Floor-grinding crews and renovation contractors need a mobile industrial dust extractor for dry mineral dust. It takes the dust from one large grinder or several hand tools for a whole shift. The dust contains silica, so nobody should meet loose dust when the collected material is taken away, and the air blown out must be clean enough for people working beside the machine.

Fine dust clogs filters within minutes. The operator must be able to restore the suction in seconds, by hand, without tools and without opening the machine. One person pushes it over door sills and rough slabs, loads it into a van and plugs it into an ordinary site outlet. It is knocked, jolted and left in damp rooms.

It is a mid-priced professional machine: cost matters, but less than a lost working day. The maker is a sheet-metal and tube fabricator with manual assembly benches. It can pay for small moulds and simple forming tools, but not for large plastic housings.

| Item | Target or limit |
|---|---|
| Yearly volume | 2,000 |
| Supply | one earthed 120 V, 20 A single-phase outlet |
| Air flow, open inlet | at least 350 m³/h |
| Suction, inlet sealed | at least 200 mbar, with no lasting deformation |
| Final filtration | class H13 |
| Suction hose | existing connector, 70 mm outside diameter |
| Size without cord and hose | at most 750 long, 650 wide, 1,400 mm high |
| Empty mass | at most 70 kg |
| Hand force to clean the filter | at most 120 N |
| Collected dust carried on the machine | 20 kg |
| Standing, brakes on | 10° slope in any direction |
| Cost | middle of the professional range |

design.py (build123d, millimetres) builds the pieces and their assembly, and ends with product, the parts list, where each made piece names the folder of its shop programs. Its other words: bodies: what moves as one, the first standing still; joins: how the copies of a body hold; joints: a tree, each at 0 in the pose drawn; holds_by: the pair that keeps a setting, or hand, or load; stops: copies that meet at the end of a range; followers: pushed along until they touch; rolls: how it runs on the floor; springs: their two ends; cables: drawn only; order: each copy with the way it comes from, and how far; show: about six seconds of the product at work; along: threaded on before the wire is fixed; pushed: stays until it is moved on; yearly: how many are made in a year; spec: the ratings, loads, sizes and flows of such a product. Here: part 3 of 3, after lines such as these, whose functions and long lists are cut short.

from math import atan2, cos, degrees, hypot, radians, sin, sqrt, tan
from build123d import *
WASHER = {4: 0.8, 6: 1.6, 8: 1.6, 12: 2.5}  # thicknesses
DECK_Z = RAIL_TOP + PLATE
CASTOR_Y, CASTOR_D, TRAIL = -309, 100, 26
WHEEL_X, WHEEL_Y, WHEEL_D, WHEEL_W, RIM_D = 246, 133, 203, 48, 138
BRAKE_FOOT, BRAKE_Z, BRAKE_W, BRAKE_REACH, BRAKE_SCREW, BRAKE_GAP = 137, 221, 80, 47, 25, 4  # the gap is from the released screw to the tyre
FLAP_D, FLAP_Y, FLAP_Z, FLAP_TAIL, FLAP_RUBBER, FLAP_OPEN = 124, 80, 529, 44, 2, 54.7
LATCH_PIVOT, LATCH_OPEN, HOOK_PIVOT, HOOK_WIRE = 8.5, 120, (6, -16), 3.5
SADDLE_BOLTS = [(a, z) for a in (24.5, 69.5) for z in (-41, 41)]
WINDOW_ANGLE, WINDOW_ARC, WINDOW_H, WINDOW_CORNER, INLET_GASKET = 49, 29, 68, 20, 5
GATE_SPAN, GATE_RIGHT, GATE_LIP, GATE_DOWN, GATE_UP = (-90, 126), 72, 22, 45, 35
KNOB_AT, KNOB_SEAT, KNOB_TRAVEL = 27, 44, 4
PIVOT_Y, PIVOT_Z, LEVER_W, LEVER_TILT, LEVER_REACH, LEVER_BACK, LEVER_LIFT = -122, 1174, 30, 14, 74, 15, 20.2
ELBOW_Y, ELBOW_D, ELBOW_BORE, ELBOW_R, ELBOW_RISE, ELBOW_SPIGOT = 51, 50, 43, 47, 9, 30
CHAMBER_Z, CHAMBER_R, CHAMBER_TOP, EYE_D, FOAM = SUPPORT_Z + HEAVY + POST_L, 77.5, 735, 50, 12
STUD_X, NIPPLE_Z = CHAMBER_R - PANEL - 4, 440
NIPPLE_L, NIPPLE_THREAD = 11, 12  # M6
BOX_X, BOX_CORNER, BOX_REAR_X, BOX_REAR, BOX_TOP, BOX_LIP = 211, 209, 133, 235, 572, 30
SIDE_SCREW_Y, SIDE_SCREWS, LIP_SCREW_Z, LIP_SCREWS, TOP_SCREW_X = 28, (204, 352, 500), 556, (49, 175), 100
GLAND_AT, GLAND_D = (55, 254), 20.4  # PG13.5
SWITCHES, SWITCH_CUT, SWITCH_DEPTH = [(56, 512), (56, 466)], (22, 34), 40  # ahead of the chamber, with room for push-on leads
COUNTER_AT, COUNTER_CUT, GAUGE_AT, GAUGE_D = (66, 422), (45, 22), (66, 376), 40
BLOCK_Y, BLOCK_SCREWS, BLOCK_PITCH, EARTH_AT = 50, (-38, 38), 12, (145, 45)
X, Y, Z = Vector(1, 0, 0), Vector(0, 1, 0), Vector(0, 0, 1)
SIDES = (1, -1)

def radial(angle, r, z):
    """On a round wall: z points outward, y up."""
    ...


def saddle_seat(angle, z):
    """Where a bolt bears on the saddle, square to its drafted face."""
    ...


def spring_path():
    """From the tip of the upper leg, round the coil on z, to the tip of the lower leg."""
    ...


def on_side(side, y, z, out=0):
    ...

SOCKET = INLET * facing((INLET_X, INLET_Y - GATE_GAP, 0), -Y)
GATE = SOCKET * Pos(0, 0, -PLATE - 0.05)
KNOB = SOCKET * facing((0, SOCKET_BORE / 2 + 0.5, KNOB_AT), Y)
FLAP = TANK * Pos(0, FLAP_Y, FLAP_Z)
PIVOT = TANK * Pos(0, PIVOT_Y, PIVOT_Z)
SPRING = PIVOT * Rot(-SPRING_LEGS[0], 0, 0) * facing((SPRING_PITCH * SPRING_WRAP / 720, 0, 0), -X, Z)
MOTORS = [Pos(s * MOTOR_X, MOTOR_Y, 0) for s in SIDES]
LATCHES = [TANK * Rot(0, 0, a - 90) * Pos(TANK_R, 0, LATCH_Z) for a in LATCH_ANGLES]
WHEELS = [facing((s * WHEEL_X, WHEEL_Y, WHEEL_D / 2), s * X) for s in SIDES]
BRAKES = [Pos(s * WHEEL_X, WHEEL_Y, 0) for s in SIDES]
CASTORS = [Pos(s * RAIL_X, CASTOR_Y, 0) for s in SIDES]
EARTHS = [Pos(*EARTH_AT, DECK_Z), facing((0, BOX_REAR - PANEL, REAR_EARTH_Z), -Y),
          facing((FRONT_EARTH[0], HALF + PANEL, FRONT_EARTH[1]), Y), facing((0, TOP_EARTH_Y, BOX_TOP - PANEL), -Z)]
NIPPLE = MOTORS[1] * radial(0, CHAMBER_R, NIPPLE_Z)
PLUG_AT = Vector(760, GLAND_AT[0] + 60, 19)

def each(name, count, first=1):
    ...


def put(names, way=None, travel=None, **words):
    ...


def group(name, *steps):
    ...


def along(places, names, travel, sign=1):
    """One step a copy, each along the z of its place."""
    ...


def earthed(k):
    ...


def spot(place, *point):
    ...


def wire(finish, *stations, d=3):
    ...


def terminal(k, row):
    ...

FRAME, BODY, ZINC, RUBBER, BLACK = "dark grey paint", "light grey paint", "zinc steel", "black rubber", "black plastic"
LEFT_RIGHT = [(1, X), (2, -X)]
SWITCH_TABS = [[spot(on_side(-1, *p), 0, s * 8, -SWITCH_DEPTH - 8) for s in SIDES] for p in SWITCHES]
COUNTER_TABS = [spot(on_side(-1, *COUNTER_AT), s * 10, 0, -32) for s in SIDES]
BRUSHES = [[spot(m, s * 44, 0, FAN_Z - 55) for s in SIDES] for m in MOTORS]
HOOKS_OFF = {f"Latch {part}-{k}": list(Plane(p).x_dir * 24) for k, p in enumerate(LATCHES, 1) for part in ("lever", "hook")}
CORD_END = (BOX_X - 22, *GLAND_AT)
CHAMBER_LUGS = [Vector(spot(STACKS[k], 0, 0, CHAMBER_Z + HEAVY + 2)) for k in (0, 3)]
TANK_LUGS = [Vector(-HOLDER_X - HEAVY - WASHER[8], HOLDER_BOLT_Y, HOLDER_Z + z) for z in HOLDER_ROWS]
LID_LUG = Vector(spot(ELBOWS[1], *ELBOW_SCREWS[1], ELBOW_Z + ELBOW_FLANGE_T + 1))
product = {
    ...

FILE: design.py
    "joints": [
        {"name": "gate", "type": "slide", "on": "frame", "moves": "gate", "at": spot(GATE, 0, 0, 0), "axis": [0, 0, 1], "range": [-GATE_DOWN, GATE_UP],
         "holds_by": ["Gate seal-1", "Gate-1"]},
        {"name": "knob", "type": "screw", "on": "frame", "moves": "knob", "at": spot(KNOB, 0, 0, 0), "axis": [0, 0, -1], "pitch": 1.25, "range": [0, 360 * KNOB_TRAVEL / 1.25]},  # also unscrews right out
        *[{"name": f"brake {k}", "type": "screw", "on": "frame", "moves": f"brake {k}", "at": spot(p, 0, 0, WHEEL_D + BRAKE_GAP), "axis": [0, 0, -1], "pitch": 1.25,
           "range": [0, 360 * BRAKE_GAP / 1.25]} for k, p in enumerate(BRAKES, 1)],
        {"name": "purge", "type": "hinge", "on": "frame", "moves": "lever", "at": spot(PIVOT, 0, 0, 0), "axis": [1, 0, 0], "range": [0, LEVER_LIFT]},
        {"name": "flap", "type": "hinge", "on": "frame", "moves": "flap", "at": spot(FLAP, 0, 0, 0), "axis": [1, 0, 0], "range": [0, FLAP_OPEN], "holds_by": "load"},  # the counterweight shuts it, the dust opens it
        *[{"name": f"wheel {k}", "type": "hinge", "on": "frame", "moves": f"wheel {k}", "at": spot(p, 0, 0, 0), "axis": [1, 0, 0]} for k, p in enumerate(WHEELS, 1)],
        *[{"name": f"swivel {k}", "type": "hinge", "on": "frame", "moves": f"castor {k}", "at": spot(p, 0, 0, 120), "axis": [0, 0, 1]} for k, p in enumerate(CASTORS, 1)],
        *[{"name": f"castor wheel {k}", "type": "hinge", "on": f"castor {k}", "moves": f"castor wheel {k}", "at": spot(p, 0, TRAIL, CASTOR_D / 2), "axis": [1, 0, 0]}
          for k, p in enumerate(CASTORS, 1)],
        *[{"name": f"switch {k}", "type": "hinge", "on": "frame", "moves": f"switch {k}", "at": spot(on_side(-1, *p), 0, 0, -1), "axis": [0, 1, 0], "range": [0, 24],
           "holds_by": [f"Switch-{k}", f"Rocker-{k}"]} for k, p in enumerate(SWITCHES, 1)],
        *[{"name": f"latch {k}", "type": "hinge", "on": "frame", "moves": f"lever {k}", "at": spot(p, LATCH_PIVOT, 0, 0), "axis": list(-Plane(p).y_dir), "range": [0, LATCH_OPEN],
           "holds_by": [f"Latch hook-{k}", "Lid-1"]} for k, p in enumerate(LATCHES, 1)],
        *[{"name": f"hook {k}", "type": "hinge", "on": f"lever {k}", "moves": f"hook {k}", "at": spot(p, HOOK_PIVOT[0], 0, HOOK_PIVOT[1]), "axis": list(Plane(p).y_dir),
           "range": [0, LATCH_OPEN]} for k, p in enumerate(LATCHES, 1)],  # once open, a hook also swings right down
    ],
    "followers": [{"joint": f"hook {k}", "between": [f"Latch hook-{k}", "Lid-1"], "pushed": True} for k in (1, 2, 3)],  # its nose stays in the groove, and the lid turns it as the lever opens
    "stops": [
        {"joint": "gate", "at": -GATE_DOWN, "between": ["Gate-1", "Socket-1"]}, {"joint": "gate", "at": GATE_UP, "between": ["Gate-1", "Socket-1"]},
        {"joint": "purge", "at": 0, "between": ["Valve rubber-1", "Lid-1"]}, {"joint": "purge", "at": LEVER_LIFT, "between": ["Valve disc-1", "Dome-1"]},
        {"joint": "flap", "at": 0, "between": ["Flap rubber-1", "Cone-1"]}, {"joint": "flap", "at": FLAP_OPEN, "between": ["Counterweight-1", "Cone-1"]},
        *[{"joint": f"brake {k}", "at": 360 * BRAKE_GAP / 1.25, "between": [f"Brake knob-{k}", f"Tyre-{k}"]} for k in (1, 2)],
    ],
    "springs": [{"copy": "Lever spring-1", "from": ["lever", spot(SPRING, *spring_path() @ 0)], "to": ["frame", spot(SPRING, *spring_path() @ 1)]}],
    "rolls": {"along": [0, -1, 0], "wheels": [[f"wheel {k}", f"Tyre-{k}"] for k in (1, 2)] + [[f"castor wheel {k}", f"Castor wheel-{k}"] for k in (1, 2)]},
    "cables": [
        # The cord is 8 m long; wires end in crimped lugs, two at most under a screw or nut, and earth points are masked bare
        wire(RUBBER, (CORD_END, X), ((BOX_X + 85, *GLAND_AT), X), ((372, GLAND_AT[0], 292), (0.75, 0, 0.65)), ((470, GLAND_AT[0], 390), (0.7, 0, 0.7)), ((620, GLAND_AT[0] + 20, 330), (0.3, 0.1, -1)), (PLUG_AT, X), d=11),
        wire("black plastic", (CORD_END, -X), ((130, 26, 225), -X), ((30, 26, 215), -X), (terminal(0, -1), -Z)),
        wire("white plastic", (CORD_END, -X), ((130, 26, 215), -X), ((50, 26, 205), -X), (terminal(3, -1), -Z)),
        # The cord's earth core lies in a loop, so that it is the last to come taut if the cord slips
        wire("green plastic", (CORD_END, -X), ((155, 66, 228), -Z), ((192, 66, 190), -Z), ((EARTH_AT[0] + 3, EARTH_AT[1], DECK_Z + 1), -X)),
        wire("green plastic", (spot(EARTHS[0], -3, 0, 4.7), -X), ((80, 70, 180), -X), (terminal(4, 1), -Z)),

        wire("green plastic", (terminal(4, 1), Z), ((0, 90, 205), Y), ((0, 190, 205), Y), (spot(EARTHS[1], 0, 0, 4.7), Y)),
        wire("green plastic", (spot(EARTHS[0], 0, -3, 4.7), Z), ((150, 24, 300), Z), ((80, 24, 510), -X), (spot(EARTHS[2], 3, 0, 4.7), -X)),
        wire("green plastic", (spot(EARTHS[1], 0, 0, 4.7), Z), ((0, 222, 400), Z), (spot(EARTHS[3], 0, 0, 4.7), Z)),
        wire("green plastic", (spot(EARTHS[2], 0, 3, 4.7), -Z), ((-118, 22, 400), -Z), (CHAMBER_LUGS[1] - X * 4, X)),
        wire("green plastic", (CHAMBER_LUGS[1] + X * 4, X), ((0, 36, 362), X), (CHAMBER_LUGS[0] - X * 4, X)),
        # Against static: from the box to the tank's welded nuts, and on to the lid, whose lead unplugs
        wire("green plastic", ((-TOP_SCREW_X - 5, SIDE_SCREW_Y, BOX_TOP + 2), -X), ((-165, 0, 640), Z), ((-192, -60, 800), Z), (TANK_LUGS[0] - Z * 7, Z)),
        wire("green plastic", (TANK_LUGS[1] + Z * 7, Z), ((-165, -45, 1000), (1, 1, 1)), ((-92, 8, 1120), Z), ((-80, -30, 1160), -Y), (LID_LUG + Y * 4, -Y)),
        *[wire("green plastic", (terminal(4, -1), Z), ((s * 12, 80, 190), Y), (Vector(BRUSHES[k][1 - k]) - Z * 14, X * s)) for k, s in enumerate(SIDES)],
        *[wire("black plastic", (terminal(0, 1), Z), ((-60, 26 + 4 * k, 225), -X), ((-142, 24 + 4 * k, 330), Z), (Vector(tabs[1]) + (26, -16, -20), Z), (tabs[1], -X)) for k, tabs in enumerate(SWITCH_TABS)],
        *[wire("red plastic", (tabs[0], X), (Vector(tabs[0]) + (20, -14, -20), -Z), ((-150, 32 + 4 * k, 330), -Z), ((-120, 68 + 4 * k, 225), X), (terminal(1 + k, 1), -Z)) for k, tabs in enumerate(SWITCH_TABS)],
        *[wire("red plastic", (terminal(2 - k, 1), Z), (BRUSHES[k][1 - k], X * s)) for k, s in enumerate(SIDES)],
        *[wire("white plastic", (terminal(3, 1), Z), ((s * 20, 100, 232), Y), (Vector(BRUSHES[k][1 - k]) + Z * 12, X * s)) for k, s in enumerate(SIDES)],
        *[wire("blue plastic", (tab, X), ((-160, 48 + 6 * k, 400), -Z), ((-162, 48 + 6 * k, 300), -Z), ((-140, 62 - 4 * k, 195), X), (terminal(1 + 2 * k, -1), -Z), d=2) for k, tab in enumerate(COUNTER_TABS)],
        wire("clear", (spot(on_side(-1, *GAUGE_AT), 0, 0, -34), X), ((-130, 44, 392), (1, -0.6, 1)), ((-104, 28, NIPPLE_Z - 6), (1, 0, 0.5)), (spot(NIPPLE, 0, 0, WASHER[6] + NIPPLE_L), Y), d=6),
    ],
    "order": [
        # Each weldment is powder coated before anything is screwed or pressed to it
        put("Cross member-1"), *[put(f"Rail-{k}", way, 30) for k, way in LEFT_RIGHT], put(each("Axle lug", 2), -Z, 30), put("Bag deck-1", -Z, 30), put("Motor deck-1", Z, 40),
        *[step for k, way in LEFT_RIGHT for step in (
            group(f"brake bracket {k}", put(f"Brake bracket-{k}"), put(f"Brake nut-{k}", -Z, 20)), put(f"@brake bracket {k}", way, 30))],

        put(each("Bolt sleeve", 4) + each("Castor sleeve", 2), Z, 35), put(each("Tube plug", 2), -Y, 30), put(each("Tube plug", 2, 3), Y, 30),
        *[step for k, way in LEFT_RIGHT for step in (
            put([f"Castor {part}-{k}" for part in ("head", "fork", "wheel")], -Z, 30), put(f"Castor washer-{k}", Z, 10), put(f"Castor bolt-{k}", Z, 55),
            put([f"{part}-{k}" for part in ("Wheel", "Tyre", "Wheel bush")], way, 40), put(f"Axle washer-{k}", way, 20), put(f"Axle bolt-{k}", way, 100), put(f"Axle nut-{k}", -way, 25),
            put(f"Brake knob-{k}", Z, 30))],
        *[step for k, hand, way in ((5, "Right", X), (7, "Left", -X)) for step in (
            group(f"{hand} post", put(f"{hand} upright-1"), put(f"{hand} foot-1", way, 40), put(each("Bolt sleeve", 2, k), -Y, 35),
                  put(f"Tube plug-{k}", Z, 20), put(f"Tube plug-{k + 1}", -Z, 20)),
            put(f"@{hand} post", way, 50))],
        put(each("Foot bolt", 4), Z, 50), put(each("Foot nut", 4), -Z, 20),
        put("Terminal block-1", Z, 30), put(each("Block screw", 2), Z, 25), put(each("Block nut", 2), -Z, 15),
        *earthed(1),
        *[step for k in (1, 2) for step in (group(f"angle {k}", put(f"Housing angle-{k}"), put(f"Angle clinch nut-{k}", -Y, 10)), put(f"@angle {k}", Z, 40))],
        put(each("Angle bolt", 2), Z, 20), put(each("Angle nut", 2), -Z, 20),
        put(each("Leg", 6), Z, 30), put(each("Leg nut", 6), -Z, 20), put(each("Foam disc", 2), Z, 120), put(each("Motor support", 2), Z, 30), put(each("Post", 6), Z, 30),
        put(each("Seat ring", 2), Z, 100), put(each("Motor", 2), Z, 200), put(each("Motor seal", 2), Z, 30),
        group("chamber 1", put("Chamber-1"), put("Chamber foot-1", -Z, 20), put(each("Cover stud", 2), Z, 40)), put("@chamber 1", Z, 40),
        group("chamber 2", put("Gauge chamber-1"), put("Chamber foot-2", -Z, 20), put(each("Cover stud", 2, 3), Z, 40)), put("@chamber 2", Z, 40),
        put(each("Chamber screw", 6), Z, 430), put("Nipple washer-1", -Y, 10), put("Nipple-1", -Y, 15), put("Nipple nut-1", Y, 15),
        group("front", put("Front plate-1"), put(each("Front nut", 3), -X, 10), put(each("Front nut", 3, 4), X, 10), put(each("Front nut", 2, 7), -Z, 10), *earthed(3)),
        put("@front", Z, 450), put(each("Front screw", 4), Y, 20),
        group("housing", put("Housing-1"), put(each("Housing nut", 2), -X, 10), put(each("Housing nut", 2, 3), X, 10), put(each("Housing nut", 2, 5), -Y, 10),
              put("Housing seal-1", -Z, 20), *[put([f"Switch-{k}", f"Rocker-{k}"], -X, 40) for k in (1, 2)], put(["Hour counter-1", "Gauge-1"], -X, 45),
              put("Gland-1", X, 20), put("Gland nut-1", -X, 15), *earthed(2)),
        put("@housing", Z, 620),
        *[put(each(f"Housing {part}", count, first), way, 16) for part in ("washer", "screw") for count, first, way in ((3, 1, X), (3, 4, -X), (2, 7, Y))],
        group("top", put("Top panel-1"), put(each("Panel ring", 2), Z, 20), *earthed(4)), put("@top", Z, 240),
        *[put(each(f"Panel {part}", 2, first), way, 16) for part in ("washer", "screw") for first, way in ((1, X), (3, -X), (5, Y), (7, Z))],
        *[step for k in (1, 2) for step in (put([f"HEPA filter-{k}", f"HEPA gasket-{k}"], Z, 340),
                                            group(f"cover {k}", put(f"Cover-{k}"), put(f"Spigot-{k}", Z, 20)), put(f"@cover {k}", Z, 40))],
        put(each("Sealing washer", 4), Z, 25), put(each("Thumb nut", 4), Z, 25),
        put(each("Tank holder", 2), -Y, 20), put("Back plate-1", Y, 20),
        group("handle", put("Handle-1"), put(each("Handle sleeve", 4), Y, 30), put("Handle grip-1", along="Handle-1")), put("@handle", Y, 30),
        put(each("Handle bolt", 4), -Y, 80), put(each("Handle nut", 4), Y, 20),
        group("tie holder", put("Tie tab-1"), put("Tie tube-1", -Y, 40)), put("@tie holder", -Y, 30), put(each("Tie screw", 2), -Y, 20),
        group("tank", put("Cone-1"), put("Flap hinge-1", -Z, 40), put("Neck-1", -Z, 120), put("Tank shell-1", Z, 30), put("Deflector-1", Z, 360), put("Tank rim-1", Z, 20),
              *[step for k, way in LEFT_RIGHT for step in (
                  group(f"bracket {k}", put(f"Tank bracket-{k}"), put(each("Tank nut", 2, 2 * k - 1), -way, 45)), put(f"@bracket {k}", way, 50))],
              group("flap", put("Flap-1"), put("Flap rubber-1", Z, 20), put("Counterweight-1", Z, 30), put(each("Weight screw", 2), -Z, 15)),
              put("@flap", -Z, 50), put("Flap pin-1", X, 56), put("Flap pin nut-1", -X, 12),
              put("Foam band-1", in_place="wound"), put("Bag strap-1", in_place="wound"),
              group("bag holder", put("Tray-1"), put("Sleeve-1", Z, 20), put("Folded bag-1", Z, 130)), put("@bag holder", -Z, 90),  # in use it twists onto the fitted studs
              *[step for k, way in LEFT_RIGHT for step in (put(f"Key stud-{k}", way, 20), put(f"Key nut-{k}", -way, 12))],
              *[put([f"Latch {part}-{k}" for part in ("base", "lever", "hook")], Plane(p).x_dir, 30) for k, p in enumerate(LATCHES, 1)],
              *[step for k, p in enumerate(LATCHES, 1) for step in (
                  put(each("Latch screw", 2, 2 * k - 1), Plane(p).x_dir, 13, aside=HOOKS_OFF),
                  *[put(each(name, 2, 2 * k - 1), -Plane(p).x_dir, 10) for name in ("Latch washer", "Latch nut")])],
              *along([radial(a, 0, 0) for a in (WINDOW_ANGLE, *[a for a, z in SADDLE_BOLTS], WINDOW_ANGLE)], ["Inlet gasket-1", *each("Inlet spacer", 4), "Inlet body-1"], 40),
              *[step for name, sign in (("Inlet washer", 1), ("Inlet bolt", 1), ("Inlet nut", -1))
                for step in along([saddle_seat(*bolt) for bolt in SADDLE_BOLTS], each(name, 4), 22, sign)],
              put("Gate seal-1", -Y, 10), group("gate", put("Gate-1"), put("Gate grip-1", Z, 20), put(each("Grip screw", 2), -Z, 15)), put("@gate", -Y, 20),
              put("Socket-1", -Y, 30), put(each("Socket screw", 4), -Y, 20), put("Knob-1", Z, 20)),
        put("@tank", -Y, 120),
        *[step for k, way in LEFT_RIGHT for step in (put(each("Tank washer", 2, 2 * k - 1), way, 10), put(each("Tank bolt", 2, 2 * k - 1), way, 25))],
        put(["Main filter-1", "Filter gasket-1"], Z, 380, aside=HOOKS_OFF),
        group("lid", put("Lid-1"), put(each("Lid nut", 8), -Z, 10), put("Lever fork-1", Z, 20), put(each("Fork screw", 2), Z, 30), put("Lever spring-1", Z, 30),
              group("valve", put("Valve disc-1"), put("Valve rubber-1", -Z, 10), put("Valve screw-1", -Z, 30), put("Valve nut-1", Z, 20),
                    put("Lever-1", Z, 20), put("Valve locknut-1", Z, 15)),
              put("@valve", Z, 40), put("Lever pin-1", X, 50), put("Lever pin nut-1", -X, 15), put("Dome-1", Z, 70), put(each("Dome washer", 4), -Z, 10), put(each("Dome screw", 4), -Z, 20),
              put(each("Elbow gasket", 2), Z, 10), put(each("Elbow", 2), Z, 20), put(each("Elbow screw", 6), Z, 95)),
        put("@lid", Z, 60, aside=HOOKS_OFF), put(each("Cuff", 2), Z, 50), put(each("Hose clamp", 2), Y, 40),
        put(each("Hose", 2), in_place="threaded"),  # flexed and pushed on at both ends
        put("Plug-1", X, 30),
    ],
    "spec": {
        "volts": 120, "watts": 2400, "size": [None, None, 1240], "grams": 54600,
        "flows": [{"of": "air", "bar": 0.24, "in": spot(SOCKET, 0, 0, 10), "out": spot(MOTORS[0], 0, 0, CHAMBER_Z), "open": {"gate": -GATE_DOWN}, "shut": {"gate": GATE_UP}, "bore": ELBOW_BORE}],  # 0.24 bar below the room's
        "loads": [{"joint": "purge", "newtons": 100}, {"on": "Bag deck-1", "newtons": 250}],
    },
    "show": [
        {"move": {"roll": 150}, "seconds": 1}, {"move": {"gate": -GATE_DOWN, "switch 1": 24, "switch 2": 24}, "seconds": 0.9}, {"move": {"gate": GATE_UP}, "seconds": 1},
        *[{"move": {"purge": angle}, "seconds": 0.3} for angle in (LEVER_LIFT, 0) * 3],
        {"move": {"switch 1": 0, "switch 2": 0, "flap": FLAP_OPEN}, "seconds": 0.7}, {"move": {"flap": 0, "gate": 0}, "seconds": 0.7},
    ],
}
